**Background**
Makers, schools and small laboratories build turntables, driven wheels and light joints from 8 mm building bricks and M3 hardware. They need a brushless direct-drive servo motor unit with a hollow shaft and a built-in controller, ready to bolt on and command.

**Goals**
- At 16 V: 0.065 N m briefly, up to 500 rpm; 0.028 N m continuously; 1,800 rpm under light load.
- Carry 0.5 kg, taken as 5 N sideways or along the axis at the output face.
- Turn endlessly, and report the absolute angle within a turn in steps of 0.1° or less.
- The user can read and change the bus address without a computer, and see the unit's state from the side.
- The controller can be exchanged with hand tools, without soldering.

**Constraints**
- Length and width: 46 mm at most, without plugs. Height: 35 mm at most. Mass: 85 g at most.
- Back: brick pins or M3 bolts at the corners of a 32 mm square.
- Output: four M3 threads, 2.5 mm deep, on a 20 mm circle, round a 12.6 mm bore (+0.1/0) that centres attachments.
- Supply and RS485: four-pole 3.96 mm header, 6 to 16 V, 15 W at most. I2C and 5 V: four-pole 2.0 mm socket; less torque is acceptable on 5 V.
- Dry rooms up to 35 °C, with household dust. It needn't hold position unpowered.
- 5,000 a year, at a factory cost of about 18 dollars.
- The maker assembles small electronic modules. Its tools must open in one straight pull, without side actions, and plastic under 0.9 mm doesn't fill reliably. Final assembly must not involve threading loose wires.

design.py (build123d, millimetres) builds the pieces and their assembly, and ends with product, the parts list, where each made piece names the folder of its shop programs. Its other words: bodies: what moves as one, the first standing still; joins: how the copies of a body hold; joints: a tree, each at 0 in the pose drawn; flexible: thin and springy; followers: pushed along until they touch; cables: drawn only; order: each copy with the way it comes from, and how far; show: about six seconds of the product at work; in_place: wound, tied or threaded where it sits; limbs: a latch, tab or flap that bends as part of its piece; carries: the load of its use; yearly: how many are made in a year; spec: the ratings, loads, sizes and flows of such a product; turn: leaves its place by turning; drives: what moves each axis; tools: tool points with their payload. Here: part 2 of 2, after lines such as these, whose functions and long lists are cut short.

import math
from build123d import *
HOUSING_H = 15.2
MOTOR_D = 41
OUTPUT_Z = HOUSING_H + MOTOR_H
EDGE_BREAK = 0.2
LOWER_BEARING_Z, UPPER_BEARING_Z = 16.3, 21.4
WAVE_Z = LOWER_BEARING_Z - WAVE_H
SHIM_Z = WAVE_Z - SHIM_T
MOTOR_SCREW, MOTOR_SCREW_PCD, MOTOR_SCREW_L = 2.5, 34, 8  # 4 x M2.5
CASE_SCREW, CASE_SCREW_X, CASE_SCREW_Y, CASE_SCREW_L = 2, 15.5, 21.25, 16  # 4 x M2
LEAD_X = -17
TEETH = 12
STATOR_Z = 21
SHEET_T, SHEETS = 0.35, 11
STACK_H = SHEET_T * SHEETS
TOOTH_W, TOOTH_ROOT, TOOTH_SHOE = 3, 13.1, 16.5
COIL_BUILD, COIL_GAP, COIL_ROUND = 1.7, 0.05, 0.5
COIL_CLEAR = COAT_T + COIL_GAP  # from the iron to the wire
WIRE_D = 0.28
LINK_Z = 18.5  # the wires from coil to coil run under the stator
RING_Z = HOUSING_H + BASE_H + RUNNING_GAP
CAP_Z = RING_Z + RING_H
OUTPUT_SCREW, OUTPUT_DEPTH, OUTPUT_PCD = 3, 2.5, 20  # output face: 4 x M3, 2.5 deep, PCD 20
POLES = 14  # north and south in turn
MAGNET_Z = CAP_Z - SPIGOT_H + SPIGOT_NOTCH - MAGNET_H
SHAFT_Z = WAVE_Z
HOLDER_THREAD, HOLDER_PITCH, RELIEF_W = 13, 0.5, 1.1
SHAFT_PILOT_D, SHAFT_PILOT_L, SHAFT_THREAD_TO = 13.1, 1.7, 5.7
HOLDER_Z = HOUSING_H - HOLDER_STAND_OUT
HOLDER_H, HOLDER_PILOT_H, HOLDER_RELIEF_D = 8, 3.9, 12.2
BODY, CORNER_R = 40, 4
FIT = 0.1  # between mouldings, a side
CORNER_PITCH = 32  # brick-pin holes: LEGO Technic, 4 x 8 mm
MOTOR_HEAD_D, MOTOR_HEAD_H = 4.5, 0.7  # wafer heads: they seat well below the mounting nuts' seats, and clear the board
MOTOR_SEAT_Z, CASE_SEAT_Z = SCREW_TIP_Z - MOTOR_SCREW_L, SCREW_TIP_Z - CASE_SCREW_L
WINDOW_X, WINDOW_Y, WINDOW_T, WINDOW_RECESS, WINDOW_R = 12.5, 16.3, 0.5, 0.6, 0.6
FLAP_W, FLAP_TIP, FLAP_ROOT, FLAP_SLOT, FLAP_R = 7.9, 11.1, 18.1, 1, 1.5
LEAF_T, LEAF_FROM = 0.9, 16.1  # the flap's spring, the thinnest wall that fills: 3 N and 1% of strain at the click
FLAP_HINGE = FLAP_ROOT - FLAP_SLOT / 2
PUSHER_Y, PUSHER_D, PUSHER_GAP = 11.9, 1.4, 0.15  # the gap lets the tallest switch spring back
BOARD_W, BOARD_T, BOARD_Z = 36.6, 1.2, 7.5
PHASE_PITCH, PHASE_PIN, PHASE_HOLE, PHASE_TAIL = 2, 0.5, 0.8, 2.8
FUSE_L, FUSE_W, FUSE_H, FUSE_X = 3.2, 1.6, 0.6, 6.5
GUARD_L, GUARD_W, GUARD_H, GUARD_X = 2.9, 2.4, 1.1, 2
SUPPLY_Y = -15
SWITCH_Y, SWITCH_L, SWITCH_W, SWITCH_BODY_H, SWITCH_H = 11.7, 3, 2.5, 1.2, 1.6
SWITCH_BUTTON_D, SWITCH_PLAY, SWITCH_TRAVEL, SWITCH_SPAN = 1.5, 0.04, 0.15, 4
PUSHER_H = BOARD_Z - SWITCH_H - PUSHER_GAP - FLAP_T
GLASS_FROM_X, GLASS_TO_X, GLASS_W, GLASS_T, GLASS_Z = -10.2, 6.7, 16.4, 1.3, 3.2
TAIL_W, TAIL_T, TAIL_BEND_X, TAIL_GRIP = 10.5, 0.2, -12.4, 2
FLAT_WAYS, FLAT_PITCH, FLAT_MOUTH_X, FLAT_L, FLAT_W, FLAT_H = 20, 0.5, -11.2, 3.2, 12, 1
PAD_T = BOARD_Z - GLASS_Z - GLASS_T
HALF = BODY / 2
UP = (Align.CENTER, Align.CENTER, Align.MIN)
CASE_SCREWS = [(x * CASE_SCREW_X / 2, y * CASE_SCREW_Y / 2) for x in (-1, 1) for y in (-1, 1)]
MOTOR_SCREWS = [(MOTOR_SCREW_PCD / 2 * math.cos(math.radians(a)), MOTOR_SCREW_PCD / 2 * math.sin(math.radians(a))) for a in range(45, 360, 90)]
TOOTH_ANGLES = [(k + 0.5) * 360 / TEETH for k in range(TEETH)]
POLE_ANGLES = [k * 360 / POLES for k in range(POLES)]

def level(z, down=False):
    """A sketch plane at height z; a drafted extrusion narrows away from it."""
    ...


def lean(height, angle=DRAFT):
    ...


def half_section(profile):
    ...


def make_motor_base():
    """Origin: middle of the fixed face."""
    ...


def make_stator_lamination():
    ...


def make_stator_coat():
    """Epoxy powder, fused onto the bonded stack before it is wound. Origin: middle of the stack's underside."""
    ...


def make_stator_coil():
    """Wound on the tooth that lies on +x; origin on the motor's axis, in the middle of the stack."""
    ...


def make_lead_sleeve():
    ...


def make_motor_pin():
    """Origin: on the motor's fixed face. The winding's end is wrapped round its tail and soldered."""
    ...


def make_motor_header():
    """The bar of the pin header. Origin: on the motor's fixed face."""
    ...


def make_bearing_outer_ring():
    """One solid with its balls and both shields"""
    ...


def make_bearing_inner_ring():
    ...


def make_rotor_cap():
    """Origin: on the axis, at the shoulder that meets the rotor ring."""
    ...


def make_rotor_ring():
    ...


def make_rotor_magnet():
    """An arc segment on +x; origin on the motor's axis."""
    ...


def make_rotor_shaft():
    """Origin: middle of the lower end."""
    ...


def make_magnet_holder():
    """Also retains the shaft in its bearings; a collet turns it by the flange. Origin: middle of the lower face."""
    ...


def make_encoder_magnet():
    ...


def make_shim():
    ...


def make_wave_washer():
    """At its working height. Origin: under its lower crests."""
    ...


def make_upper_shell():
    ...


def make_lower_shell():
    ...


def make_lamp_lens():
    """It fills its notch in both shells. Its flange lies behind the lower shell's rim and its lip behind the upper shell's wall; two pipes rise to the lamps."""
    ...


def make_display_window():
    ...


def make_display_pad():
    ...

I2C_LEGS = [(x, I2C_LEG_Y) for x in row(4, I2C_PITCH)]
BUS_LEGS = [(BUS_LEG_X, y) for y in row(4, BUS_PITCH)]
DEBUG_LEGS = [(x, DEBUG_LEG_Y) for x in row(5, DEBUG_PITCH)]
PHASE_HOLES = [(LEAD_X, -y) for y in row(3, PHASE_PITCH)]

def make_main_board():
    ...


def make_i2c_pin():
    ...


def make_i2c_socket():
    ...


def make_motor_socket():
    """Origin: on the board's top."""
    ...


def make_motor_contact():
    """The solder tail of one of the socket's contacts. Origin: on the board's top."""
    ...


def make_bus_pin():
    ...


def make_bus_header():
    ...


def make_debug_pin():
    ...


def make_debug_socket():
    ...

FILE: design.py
def make_fuse():
    """Origin: on the board's top."""
    with BuildPart() as fuse:
        Box(FUSE_L, FUSE_W, FUSE_H, align=UP)
    return fuse.part


def make_polarity_guard():
    """Origin: on the board's top."""
    with BuildPart() as guard:
        Box(GUARD_L, GUARD_W, GUARD_H, align=UP)
    return guard.part


def make_switch_body():
    """Origin: on the board; the button points to -z."""
    with BuildPart() as body:
        with BuildSketch(level(0, down=True)):
            Rectangle(SWITCH_L, SWITCH_W)
        extrude(amount=SWITCH_BODY_H)
        with BuildSketch(level(0, down=True)):  # terminals
            Rectangle(SWITCH_SPAN, SWITCH_W / 2)
        extrude(amount=SWITCH_TRAVEL)
        with Locations((0, 0, -SWITCH_BODY_H)):
            Cylinder((SWITCH_BUTTON_D + SWITCH_PLAY) / 2, SWITCH_BODY_H / 2 + SWITCH_TRAVEL, align=UP, mode=Mode.SUBTRACT)
    return body.part


def make_switch_button():
    with BuildPart() as button:
        with Locations((0, 0, -SWITCH_H)):
            Cylinder(SWITCH_BUTTON_D / 2, SWITCH_H - SWITCH_BODY_H / 2, align=UP)
    return button.part


def make_display_glass():
    with BuildPart() as glass:
        with Locations((GLASS_FROM_X, 0, GLASS_Z)):
            Box(GLASS_TO_X - GLASS_FROM_X, GLASS_W, GLASS_T, align=(Align.MIN, Align.CENTER, Align.MIN))
    return glass.part


def make_display_tail():
    """Folded back over the glass into its socket."""
    low, high = GLASS_Z + GLASS_T / 2, BOARD_Z - FLAT_H / 2
    with BuildPart() as tail:
        with BuildSketch(Plane.XZ):
            with Locations(((TAIL_BEND_X + HALF) / 2, (low + high) / 2)):
                SlotCenterToCenter(HALF - TAIL_BEND_X, high - low + TAIL_T)
                SlotCenterToCenter(HALF - TAIL_BEND_X, high - low - TAIL_T, mode=Mode.SUBTRACT)
            with Locations((FLAT_MOUTH_X + TAIL_GRIP, 0)):
                Rectangle(BODY, BODY, align=(Align.MIN, Align.CENTER), mode=Mode.SUBTRACT)
            with Locations((GLASS_FROM_X, low)):
                Rectangle(BODY, GLASS_T, align=(Align.MIN, Align.CENTER), mode=Mode.SUBTRACT)
        extrude(amount=TAIL_W / 2, both=True)
    return tail.part


def make_display_socket():
    with BuildPart() as socket:
        with Locations((FLAT_MOUTH_X, 0, BOARD_Z - FLAT_H / 2)):
            Box(FLAT_L, FLAT_W, FLAT_H, align=(Align.MIN, Align.CENTER, Align.CENTER))
            Box(TAIL_GRIP, TAIL_W + FIT, TAIL_T, align=(Align.MIN, Align.CENTER, Align.CENTER), mode=Mode.SUBTRACT)
    return socket.part


def make_motor_screw():
    """Wafer head with a T6 socket (ISO 10664); origin under the head, shank toward -z."""
    d, socket_d, socket_core, flute_r, socket_depth = MOTOR_SCREW, 1.75, 1.27, 0.38, 0.9
    with BuildPart() as screw:
        revolve(half_section([(0, -MOTOR_SCREW_L), (d, -MOTOR_SCREW_L, 0.12 * d), (d, 0), (MOTOR_HEAD_D, 0),
                              (MOTOR_HEAD_D, MOTOR_HEAD_H, EDGE_BREAK), (0, MOTOR_HEAD_H)]), Axis.Z)
        with BuildSketch(level(MOTOR_HEAD_H, down=True)):
            Circle(socket_d / 2)
            with PolarLocations(socket_core / 2 + flute_r, 6):
                Circle(flute_r, mode=Mode.SUBTRACT)
        extrude(amount=socket_depth, mode=Mode.SUBTRACT)
    return screw.part


def make_case_screw():
    """ISO 7045; origin under the head, shank toward -z."""
    d, head_d, head_h, cross = CASE_SCREW, 4, 1.6, 2
    with BuildPart() as screw:
        revolve(half_section([(0, -CASE_SCREW_L), (d, -CASE_SCREW_L, 0.12 * d), (d, 0), (head_d, 0), (head_d, head_h), (0, head_h)]), Axis.Z)
        fillet(screw.edges().filter_by(GeomType.CIRCLE).group_by(Axis.Z)[-1], head_h / 2)
        with BuildSketch(level(head_h, down=True)):
            Rectangle(cross, cross / 4)
            Rectangle(cross / 4, cross)
        extrude(amount=0.6 * head_h, mode=Mode.SUBTRACT)
    return screw.part


if __name__ == "__main__":
    lamination, coil, magnet = make_stator_lamination(), make_stator_coil(), make_rotor_magnet()
    outer_ring, inner_ring = make_bearing_outer_ring(), make_bearing_inner_ring()
    i2c_pin, bus_pin, debug_pin = make_i2c_pin(), make_bus_pin(), make_debug_pin()
    motor_pin, motor_contact = make_motor_pin(), make_motor_contact()
    motor_screw, case_screw = make_motor_screw(), make_case_screw()
    assembly = Compound(children=[
        Location() * make_lower_shell(),  # Lower shell-1
        Location() * make_upper_shell(),  # Upper shell-1
        Location() * make_lamp_lens(),  # Lamp lens-1
        Location((0, 0, WINDOW_RECESS - WINDOW_T)) * make_display_window(),  # Display window-1
        Location((0, 0, BOARD_Z)) * make_main_board(),  # Main board-1
        Location() * make_i2c_socket(),  # I2C socket-1
        *[Location((x, 0, 0)) * i2c_pin for x, _ in I2C_LEGS],  # I2C pin
        Location() * make_bus_header(),  # RS485 header-1
        *[Location((0, y, 0)) * bus_pin for _, y in BUS_LEGS],  # RS485 pin
        Location() * make_debug_socket(),  # Debug socket-1
        *[Location((x, 0, 0)) * debug_pin for x, _ in DEBUG_LEGS],  # Debug pin
        Location((LEAD_X, 0, BOARD_Z + BOARD_T)) * make_motor_socket(),  # Motor socket-1
        *[Location((x, y, BOARD_Z + BOARD_T)) * motor_contact for x, y in PHASE_HOLES],  # Motor contact
        Location((0, SWITCH_Y, BOARD_Z)) * make_switch_body(),  # Switch body-1
        Location((0, SWITCH_Y, BOARD_Z)) * make_switch_button(),  # Switch button-1
        Location((FUSE_X, SUPPLY_Y, BOARD_Z + BOARD_T)) * make_fuse(),  # Fuse-1
        Location((GUARD_X, SUPPLY_Y, BOARD_Z + BOARD_T)) * make_polarity_guard(),  # Polarity guard-1
        Location() * make_display_socket(),  # Display socket-1
        Location() * make_display_glass(),  # Display-1
        Location() * make_display_tail(),  # Display tail-1
        Location((0, 0, BOARD_Z - PAD_T)) * make_display_pad(),  # Display pad-1
        Location((0, 0, HOUSING_H)) * make_motor_base(),  # Motor base-1
        *[Location((0, 0, z)) * outer_ring for z in (LOWER_BEARING_Z, UPPER_BEARING_Z)],  # Bearing outer ring
        *[Location((0, 0, z)) * inner_ring for z in (LOWER_BEARING_Z, UPPER_BEARING_Z)],  # Bearing inner ring
        *[Location((0, 0, STATOR_Z + k * SHEET_T)) * lamination for k in range(SHEETS)],  # Stator lamination
        Location((0, 0, STATOR_Z)) * make_stator_coat(),  # Stator coat-1
        *[Location((0, 0, STATOR_Z + STACK_H / 2), (0, 0, angle)) * coil for angle in TOOTH_ANGLES],  # Stator coil
        Location((LEAD_X, 0, HOUSING_H)) * make_lead_sleeve(),  # Lead sleeve-1
        Location((LEAD_X, 0, HOUSING_H)) * make_motor_header(),  # Motor header-1
        *[Location((x, y, HOUSING_H)) * motor_pin for x, y in PHASE_HOLES],  # Motor pin
        Location((0, 0, CAP_Z)) * make_rotor_cap(),  # Rotor cap-1
        Location((0, 0, RING_Z)) * make_rotor_ring(),  # Rotor ring-1
        *[Location((0, 0, MAGNET_Z), (0, 0, angle)) * magnet for angle in POLE_ANGLES],  # Rotor magnet
        Location((0, 0, SHAFT_Z)) * make_rotor_shaft(),  # Rotor shaft-1
        Location((0, 0, WAVE_Z)) * make_wave_washer(),  # Wave washer-1
        Location((0, 0, SHIM_Z)) * make_shim(),  # Shim-1
        Location((0, 0, HOLDER_Z)) * make_magnet_holder(),  # Magnet holder-1
        Location((0, 0, HOLDER_Z)) * make_encoder_magnet(),  # Encoder magnet-1
        *[Location((x, y, MOTOR_SEAT_Z), (180, 0, 0)) * motor_screw for x, y in MOTOR_SCREWS],  # Motor screw
        *[Location((x, y, CASE_SEAT_Z), (180, 0, 0)) * case_screw for x, y in CASE_SCREWS],  # Case screw
    ])


def copies(name, count):
    return [f"{name}-{k + 1}" for k in range(count)]


def round_axis(r, angle, z):
    return [r * math.cos(math.radians(angle)), r * math.sin(math.radians(angle)), z]


def coil_link(first, second, r):
    """The winding wire from one coil's lower end turn to the next coil's, the shorter way round."""
    start, turn = TOOTH_ANGLES[first], (TOOTH_ANGLES[second] - TOOTH_ANGLES[first] + 180) % 360 - 180
    way, steps = math.copysign(1, turn), round(abs(turn) / 15)
    through = []
    for k in range(steps + 1):
        angle, z = start + turn * k / steps, LINK_Z if 0 < k < steps else COIL_UNDERSIDE
        through.append(["base", round_axis(r, angle, z), round_axis(1, angle + 90 * way, 0.3 * ((k == steps) - (k == 0)))])
    return {"d": WIRE_D, "finish": "copper", "through": through}


def coil_tail(tooth, pin):
    """The start of a phase, from its first coil to the tail of its pin."""
    start, tip = Vector(round_axis(TOOTH_SHOE - 1, TOOTH_ANGLES[tooth], COIL_UNDERSIDE)), Vector(*pin, HOUSING_H + PHASE_TAIL)
    way = (tip - start).normalized()
    return {"d": WIRE_D, "finish": "copper", "through": [["base", list(start), list(way)], ["base", list(tip), list(way)]]}


COIL_UNDERSIDE = STATOR_Z - COIL_CLEAR - COIL_BUILD
# The teeth of phases A, B and C, from the pin to the star point. A and B are wound + - - +, and C is wound - + +
PHASES = [(4, 3, 10, 9), (5, 6, 11, 0), (7, 8, 1, 2)]
LINK_RADII, STAR_RADIUS = (14.3, 14.8, 15.3), 15.8
FLAP_ARM = FLAP_HINGE - PUSHER_Y + PUSHER_D / 2 - lean(PUSHER_H)  # to the pusher's far edge, which meets the switch
FLAP_ANGLE = round(math.degrees((PUSHER_GAP + SWITCH_TRAVEL) / FLAP_ARM), 1)

LAMINATIONS, COILS, MAGNETS = copies("Stator lamination", SHEETS), copies("Stator coil", TEETH), copies("Rotor magnet", POLES)
I2C_PINS, BUS_PINS, DEBUG_PINS = copies("I2C pin", 4), copies("RS485 pin", 4), copies("Debug pin", 5)
MOTOR_PINS, MOTOR_CONTACTS = copies("Motor pin", 3), copies("Motor contact", 3)
BEARING = "ball bearing 6702ZZ, 15 x 21 x 4, shielded"
I2C = "HY2.0-4P socket, right angle, through-hole, 2 A"
BUS = "HT3.96-4P pluggable terminal header, right angle, 5 A"
DEBUG = "PicoBlade 1.25 mm 5-pole socket, right angle, 1 A"
MOTOR_HEADER = "pin header 1x5, 2 mm pitch, straight, outer pins left out, 2 A"
MOTOR_SOCKET = "pin header, female 1x3, 2 mm pitch, 4.3 mm high, 2 A"
SWITCH = "tactile switch 3 x 2.5 x 1.6, surface mount, 1.5 N, 12 V 50 mA"
DISPLAY = "OLED display 0.66 inch, 64 x 48, 3.3 V, with 20-way tail"
GREY = "#929292 plastic"
FROM_ABOVE, FROM_BELOW = [0, 0, 1], [0, 0, -1]

product = {
    "name": "Roller485 Lite direct-drive servo unit",
    "yearly": 5000,
    "pieces": {
        "Lower shell": {"folder": "lower_shell", "material": "PC-ABS", "finish": GREY},
        "Upper shell": {"folder": "upper_shell", "material": "PC-ABS", "finish": GREY},
        "Lamp lens": {"folder": "lamp_lens", "material": "PC", "finish": "translucent white plastic"},
        "Display window": {"folder": "display_window", "material": "PC", "finish": "clear"},
        "Display pad": {"folder": "display_pad", "material": "foam", "finish": "black foam"},
        "Main board": {"folder": "main_board", "material": "FR4", "finish": "black plastic"},
        "Motor base": {"folder": "motor_base", "material": "aluminium 6061-T6", "finish": "#202020 matt anodised"},
        # The strip comes with bonding varnish on both faces; the stack is baked together, and its pole faces are varnished with the winding
        "Stator lamination": {"folder": "stator_lamination", "material": "electrical steel M270-35A", "finish": "varnished steel"},
        "Rotor cap": {"folder": "rotor_cap", "material": "aluminium 6061-T6", "finish": "#202020 matt anodised"},
        "Rotor ring": {"folder": "rotor_ring", "material": "mild steel S235", "finish": "#0c0c0c gloss paint"},
        "Rotor shaft": {"folder": "rotor_shaft", "material": "aluminium 6061-T6", "finish": "aluminium",
                        "threads": [{"male": False, "d": HOLDER_THREAD, "pitch": HOLDER_PITCH, "from": [0, 0, SHAFT_PILOT_L], "to": [0, 0, SHAFT_THREAD_TO]}]},
        "Magnet holder": {"folder": "magnet_holder", "material": "aluminium 6061-T6", "finish": "aluminium",
                          "threads": [{"male": True, "d": HOLDER_THREAD, "pitch": HOLDER_PITCH, "from": [0, 0, HOLDER_PILOT_H + RELIEF_W], "to": [0, 0, HOLDER_H]}]},
        "Stator coat": {"bought": "insulating epoxy resin powder, green, class F, fused 0.2 mm thick", "material": "epoxy resin", "finish": "#2f8f4e plastic", "grams": 0.4},
        "Stator coil": {"bought": "enamelled copper winding wire 0.25 mm, 52 turns", "material": "copper", "finish": "copper", "grams": 0.48},
        "Rotor magnet": {"bought": "neodymium arc magnet N42SH, 6.5 x 4.3 x 1.3, magnetised radially", "material": "neodymium magnet", "finish": "nickel", "grams": 0.27},
        "Encoder magnet": {"bought": "ring magnet 10 x 5 x 6, magnetised across, neodymium N42", "material": "neodymium magnet", "finish": "nickel", "grams": 2.63},
        "Bearing outer ring": {"bought": BEARING, "material": "bearing steel", "finish": "ground steel", "grams": 2.0},
        "Bearing inner ring": {"bought": BEARING, "material": "bearing steel", "finish": "ground steel", "grams": 1.3},
        "Shim": {"bought": "shim ring 13 x 17 x 0.5, bore +0.1 to +0.3, stainless", "material": "stainless steel 304", "finish": "steel", "grams": 0.36},
        "Wave washer": {"bought": "wave spring washer for bearing 626, 18.6 x 15.3 x 0.25, 25 N", "material": "spring steel", "finish": "bright steel", "grams": 0.172, "flexible": True},
        "Lead sleeve": {"bought": "silicone sleeving, 4 mm bore", "material": "silicone", "finish": "black rubber", "grams": 0.02},
        "Motor header": {"bought": MOTOR_HEADER, "material": "PBT-GF30", "finish": "black plastic", "grams": 0.05},
        "Motor pin": {"bought": MOTOR_HEADER, "material": "brass", "finish": "gold", "grams": 0.019},
        "Motor socket": {"bought": MOTOR_SOCKET, "material": "PBT-GF30", "finish": "black plastic", "grams": 0.06},
        "Motor contact": {"bought": MOTOR_SOCKET, "material": "phosphor bronze", "finish": "gold", "grams": 0.004},
        "I2C socket": {"bought": I2C, "material": "PA6", "finish": "#b01e2a plastic", "grams": 0.25},
        "I2C pin": {"bought": I2C, "material": "brass", "finish": "tin", "grams": 0.025},
        "RS485 header": {"bought": BUS, "material": "PA6", "finish": "black plastic", "grams": 0.9},
        "RS485 pin": {"bought": BUS, "material": "brass", "finish": "tin", "grams": 0.07},
        "Debug socket": {"bought": DEBUG, "material": "PA6", "finish": "white plastic", "grams": 0.1},
        "Debug pin": {"bought": DEBUG, "material": "brass", "finish": "tin", "grams": 0.006},
        "Switch body": {"bought": SWITCH, "material": "PA6", "finish": "steel", "grams": 0.02},
        "Switch button": {"bought": SWITCH, "material": "PA6", "finish": "black plastic", "grams": 0.003},
        "Display": {"bought": DISPLAY, "material": "glass", "finish": "gloss black", "grams": 0.85},
        "Display tail": {"bought": DISPLAY, "material": "polyimide", "finish": "#b8741a plastic", "grams": 0.05, "flexible": True},
        "Display socket": {"bought": "FPC socket 0.5 mm, 20 ways, surface mount", "material": "PA6", "finish": "#d8d0bc plastic", "grams": 0.07},
        "Fuse": {"bought": "surface-mount fuse 1206, 3 A slow, 32 V", "material": "epoxy resin", "finish": "white plastic", "grams": 0.01},
        "Polarity guard": {"bought": "P-channel MOSFET 30 V, 4 A, 0.05 ohm, SOT-23", "material": "epoxy resin", "finish": "black plastic", "grams": 0.01},
        # M2.5 at 0.07 N m and M2 at 0.05 N m over the patch's drag keep the plastic under 15 MPa.
        # Both screws are bought with a nylon locking patch, since liquid locker cracks PC-ABS
        "Motor screw": {"bought": f"wafer head machine screw M{MOTOR_SCREW} x {MOTOR_SCREW_L}, head {MOTOR_HEAD_D} x {MOTOR_HEAD_H}, Torx T6",
                        "material": "steel", "finish": "blackened steel", "grams": 0.32,
                        "threads": [{"male": True, "d": MOTOR_SCREW, "pitch": 0.45, "from": [0, 0, 0], "to": [0, 0, -MOTOR_SCREW_L]}]},
        "Case screw": {"bought": f"ISO7045 M{CASE_SCREW}x{CASE_SCREW_L}", "finish": "blackened steel"},
    },
    "bodies": {
        "base": ["Lower shell-1"],
        "rotor": ["Rotor cap-1", "Rotor ring-1", *MAGNETS, "Rotor shaft-1", *copies("Bearing inner ring", 2), "Wave washer-1", "Shim-1",
                  "Magnet holder-1", "Encoder magnet-1"],
        "switch button": ["Switch button-1"],
    },
    "joins": [
        *[[ring, "Motor base-1", join] for ring in copies("Bearing outer ring", 2) for join in ("press", "glue")],  # with retaining compound
        ["Bearing inner ring-2", "Rotor shaft-1", "glue"],  # the lower one stays free, so that the wave washer acts
        *[[lower, upper, "glue"] for lower, upper in zip(LAMINATIONS, LAMINATIONS[1:])],
        *[[sheet, "Motor base-1", "glue"] for sheet in LAMINATIONS],
        ["Stator coat-1", LAMINATIONS[-1], "glue"],
        *[[coil, "Stator coat-1", "glue"] for coil in COILS],  # wound on the coat, then varnished
        *[[part, "Motor base-1", "glue"] for part in ("Lead sleeve-1", "Motor header-1")],  # neutral-curing (alkoxy) silicone sealant, which fills the sleeve and lets the header centre itself
        ["Rotor shaft-1", "Rotor cap-1", "press"],
        ["Rotor shaft-1", "Rotor cap-1", "glue"],
        ["Rotor ring-1", "Rotor cap-1", "press"],
        ["Rotor ring-1", "Rotor cap-1", "glue"],
        *[[magnet, "Rotor ring-1", "glue"] for magnet in MAGNETS],
        ["Magnet holder-1", "Rotor shaft-1", "glue"],  # medium-strength thread locker
        ["Encoder magnet-1", "Magnet holder-1", "glue"],
        *[[part, "Main board-1", "solder"] for part in (*I2C_PINS, *BUS_PINS, *DEBUG_PINS, *MOTOR_CONTACTS, "Switch body-1", "Display socket-1", "Fuse-1", "Polarity guard-1")],
        ["Display pad-1", "Main board-1", "glue"],  # pad and window are self-adhesive
        ["Display-1", "Display pad-1", "glue"],
        ["Display window-1", "Lower shell-1", "glue"],
    ],
    "joints": [
        {"name": "rotor", "type": "hinge", "on": "base", "moves": "rotor", "at": [0, 0, UPPER_BEARING_Z], "axis": [0, 0, 1]},
        {"name": "switch", "type": "slide", "on": "base", "moves": "switch button", "at": [0, SWITCH_Y, BOARD_Z - SWITCH_H], "axis": [0, 0, 1], "range": [0, SWITCH_TRAVEL]},
    ],
    "limbs": [{"name": "button", "of": "Lower shell-1", "at": [0, FLAP_HINGE, LEAF_T / 2], "axis": [-1, 0, 0], "range": [0, FLAP_ANGLE],
               "box": [[-FLAP_W / 2 - FIT, FLAP_TIP - FIT, -1], [FLAP_W / 2 + FIT, FLAP_HINGE, BOARD_Z]]}],  # it bends along its length, and has no pivot
    "followers": [{"joint": "switch", "between": ["Switch button-1", "button"], "toward": -1}],
    # Direct drive, 0.058 N m per ampere rms: 0.55 A for good, 1.1 A briefly; 2,100 rpm at 16 V
    "drives": [{"joint": "rotor", "by": ["Stator coil-1", "Rotor magnet-1"], "rated": 0.032, "peak": 0.065, "speed": 2100 * 6, "brake": False}],
    "tools": [{"on": "Rotor cap-1", "at": [0, 0, OUTPUT_Z], "payload_kg": 0.5}],
    "carries": [{"on": ["Rotor cap-1"], "newtons": 5}],
    # Rails, all on the main board; the host's cables plug into its sockets.
    #   PVIN   6 to 16 V, 1 A at 16 V and at most 2.5 A at 6 V, from the RS485 header through the fuse and the polarity guard, whose gate a Zener diode clamps
    #          and a small N-channel MOSFET pulls down only while the header's own voltage is the right way round; a resistor ties it to PVIN otherwise
    #          (or from the I2C socket's 5 V through a Schottky diode): driver and converter;
    #   +5V    0.3 A, from the step-down converter (or from the I2C socket through a fuse): both regulators and both lamps
    #   +3V3   0.1 A: controller, angle sensor, RS485 transceiver (bus pins that stand 30 V either way)
    #   OLED_3V3  0.02 A: display, by its own flat tail
    # Motor: DRV8311H (5 A peak), by the 2 A socket and header, on whose pins the winding ends. Encoder: TLE5012B on the board under the ring magnet, no cable.
    # Button: the switch on the board, to the controller. The unit has no brake, fan or stop button; above 18 V the controller turns the driver off
    # within 0.1 ms, so that hard braking lifts the rail to 19.3 V at most.
    "cables": [
        *[coil_tail(teeth[0], pin) for teeth, pin in zip(PHASES, PHASE_HOLES)],
        *[coil_link(a, b, r) for teeth, r in zip(PHASES, LINK_RADII) for a, b in zip(teeth, teeth[1:])],
        *[coil_link(a[-1], b[-1], STAR_RADIUS) for a, b in zip(PHASES, PHASES[1:])],
    ],
    "order": [
        {"put": ["Motor base-1"]},
        {"put": ["Bearing outer ring-1", "Bearing inner ring-1"], "from": FROM_BELOW, "travel": 10},
        {"put": ["Bearing outer ring-2", "Bearing inner ring-2"], "from": FROM_ABOVE, "travel": 10},
        {"put": ["Lead sleeve-1"], "from": FROM_BELOW, "travel": 10},
        {"group": "stator", "steps": [
            {"put": LAMINATIONS[:1]},
            *[{"put": [sheet], "from": FROM_ABOVE, "travel": 5} for sheet in LAMINATIONS[1:]],
            {"put": ["Stator coat-1"], "in_place": "poured"},
            {"put": COILS, "in_place": "wound"}]},
        {"put": ["@stator"], "from": FROM_ABOVE, "travel": 15},
        # The winding's three ends hang out through the sleeve and are soldered to the pins in the open; their slack goes back under the stator
        {"put": ["Motor header-1", *MOTOR_PINS], "from": FROM_BELOW, "travel": 8},
        {"group": "rotor", "steps": [
            {"put": ["Rotor cap-1"]},
            {"put": ["Rotor shaft-1"], "from": FROM_BELOW, "travel": 12},
            {"put": ["Rotor ring-1"], "from": FROM_BELOW, "travel": 15},
            {"put": MAGNETS, "from": FROM_BELOW, "travel": 15}]},
        {"put": ["@rotor"], "from": FROM_ABOVE, "travel": 20},
        {"put": ["Wave washer-1"], "from": FROM_BELOW, "travel": 8},
        {"group": "holder", "steps": [
            {"put": ["Magnet holder-1"]},
            {"put": ["Encoder magnet-1"], "from": FROM_BELOW, "travel": 6},
            {"put": ["Shim-1"], "from": FROM_ABOVE, "travel": 8}]},
        {"put": ["@holder"], "from": FROM_BELOW, "travel": 10},
        {"put": ["Upper shell-1"], "from": FROM_BELOW, "travel": 10},
        {"put": copies("Motor screw", 4), "from": FROM_BELOW, "travel": 20},
        {"group": "electronics", "steps": [
            {"put": ["Main board-1"]},
            {"put": ["Switch body-1", "Switch button-1"], "from": FROM_BELOW, "travel": 5},
            {"put": ["Display socket-1"], "from": FROM_BELOW, "travel": 5},
            {"put": ["Fuse-1", "Polarity guard-1"], "from": FROM_ABOVE, "travel": 5},
            {"put": ["Debug socket-1", *DEBUG_PINS], "from": FROM_BELOW, "travel": 10},
            {"put": ["I2C socket-1", *I2C_PINS], "from": FROM_BELOW, "travel": 10},
            {"put": ["RS485 header-1", *BUS_PINS], "from": FROM_BELOW, "travel": 12},
            {"put": ["Motor socket-1", *MOTOR_CONTACTS], "from": FROM_ABOVE, "travel": 8},
            {"put": ["Display pad-1"], "from": FROM_BELOW, "travel": 10},
            # The tail is plugged in and latched with the glass lying open beside the board. The glass is then folded over onto the pad,
            # in a nest that is pinned to the board's screw holes
            {"put": ["Display tail-1"], "from": [-1, 0, 0], "travel": TAIL_GRIP + 1},
            {"put": ["Display-1"], "turn": {"at": [GLASS_FROM_X, 0, GLASS_Z], "axis": [0, 1, 0], "angle": 90}, "from": FROM_BELOW, "travel": 5}]},
        # Led by the shell's ribs, the board plugs onto the motor's pins as it goes home; motor, shell and board fit together one way only
        {"put": ["@electronics"], "from": FROM_BELOW, "travel": 15},
        {"group": "back", "steps": [
            {"put": ["Lower shell-1"]},
            {"put": ["Display window-1"], "from": FROM_BELOW, "travel": 5},
            {"put": ["Lamp lens-1"], "from": FROM_ABOVE, "travel": 12}]},
        {"put": ["@back"], "from": FROM_BELOW, "travel": 15},
        {"put": copies("Case screw", 4), "from": FROM_BELOW, "travel": 25},
    ],
    "show": [
        {"move": {"button": FLAP_ANGLE}, "seconds": 0.4},
        {"move": {"button": 0}, "seconds": 0.3},
        {"move": {"rotor": 135}, "seconds": 1.2},
        {"move": {"rotor": -45}, "seconds": 1.2},
        {"move": {"rotor": 720}, "seconds": 3, "steady": True},
    ],
    "spec": {
        "size": [MOTOR_D, MOTOR_D, OUTPUT_Z],
        "grams": 70,
        "volts": 16,
        "watts": 15,
        "mates": [["Rotor cap-1", f"PCD {OUTPUT_PCD}"], ["Lower shell-1", f"holes {CORNER_PITCH}"]],
        "loads": [{"on": "Rotor cap-1", "newtons": 5, "way": [1, 0, 0], "at": [0, 0, OUTPUT_Z]}, {"joint": "rotor", "newton_metres": 0.065}],
    },
}
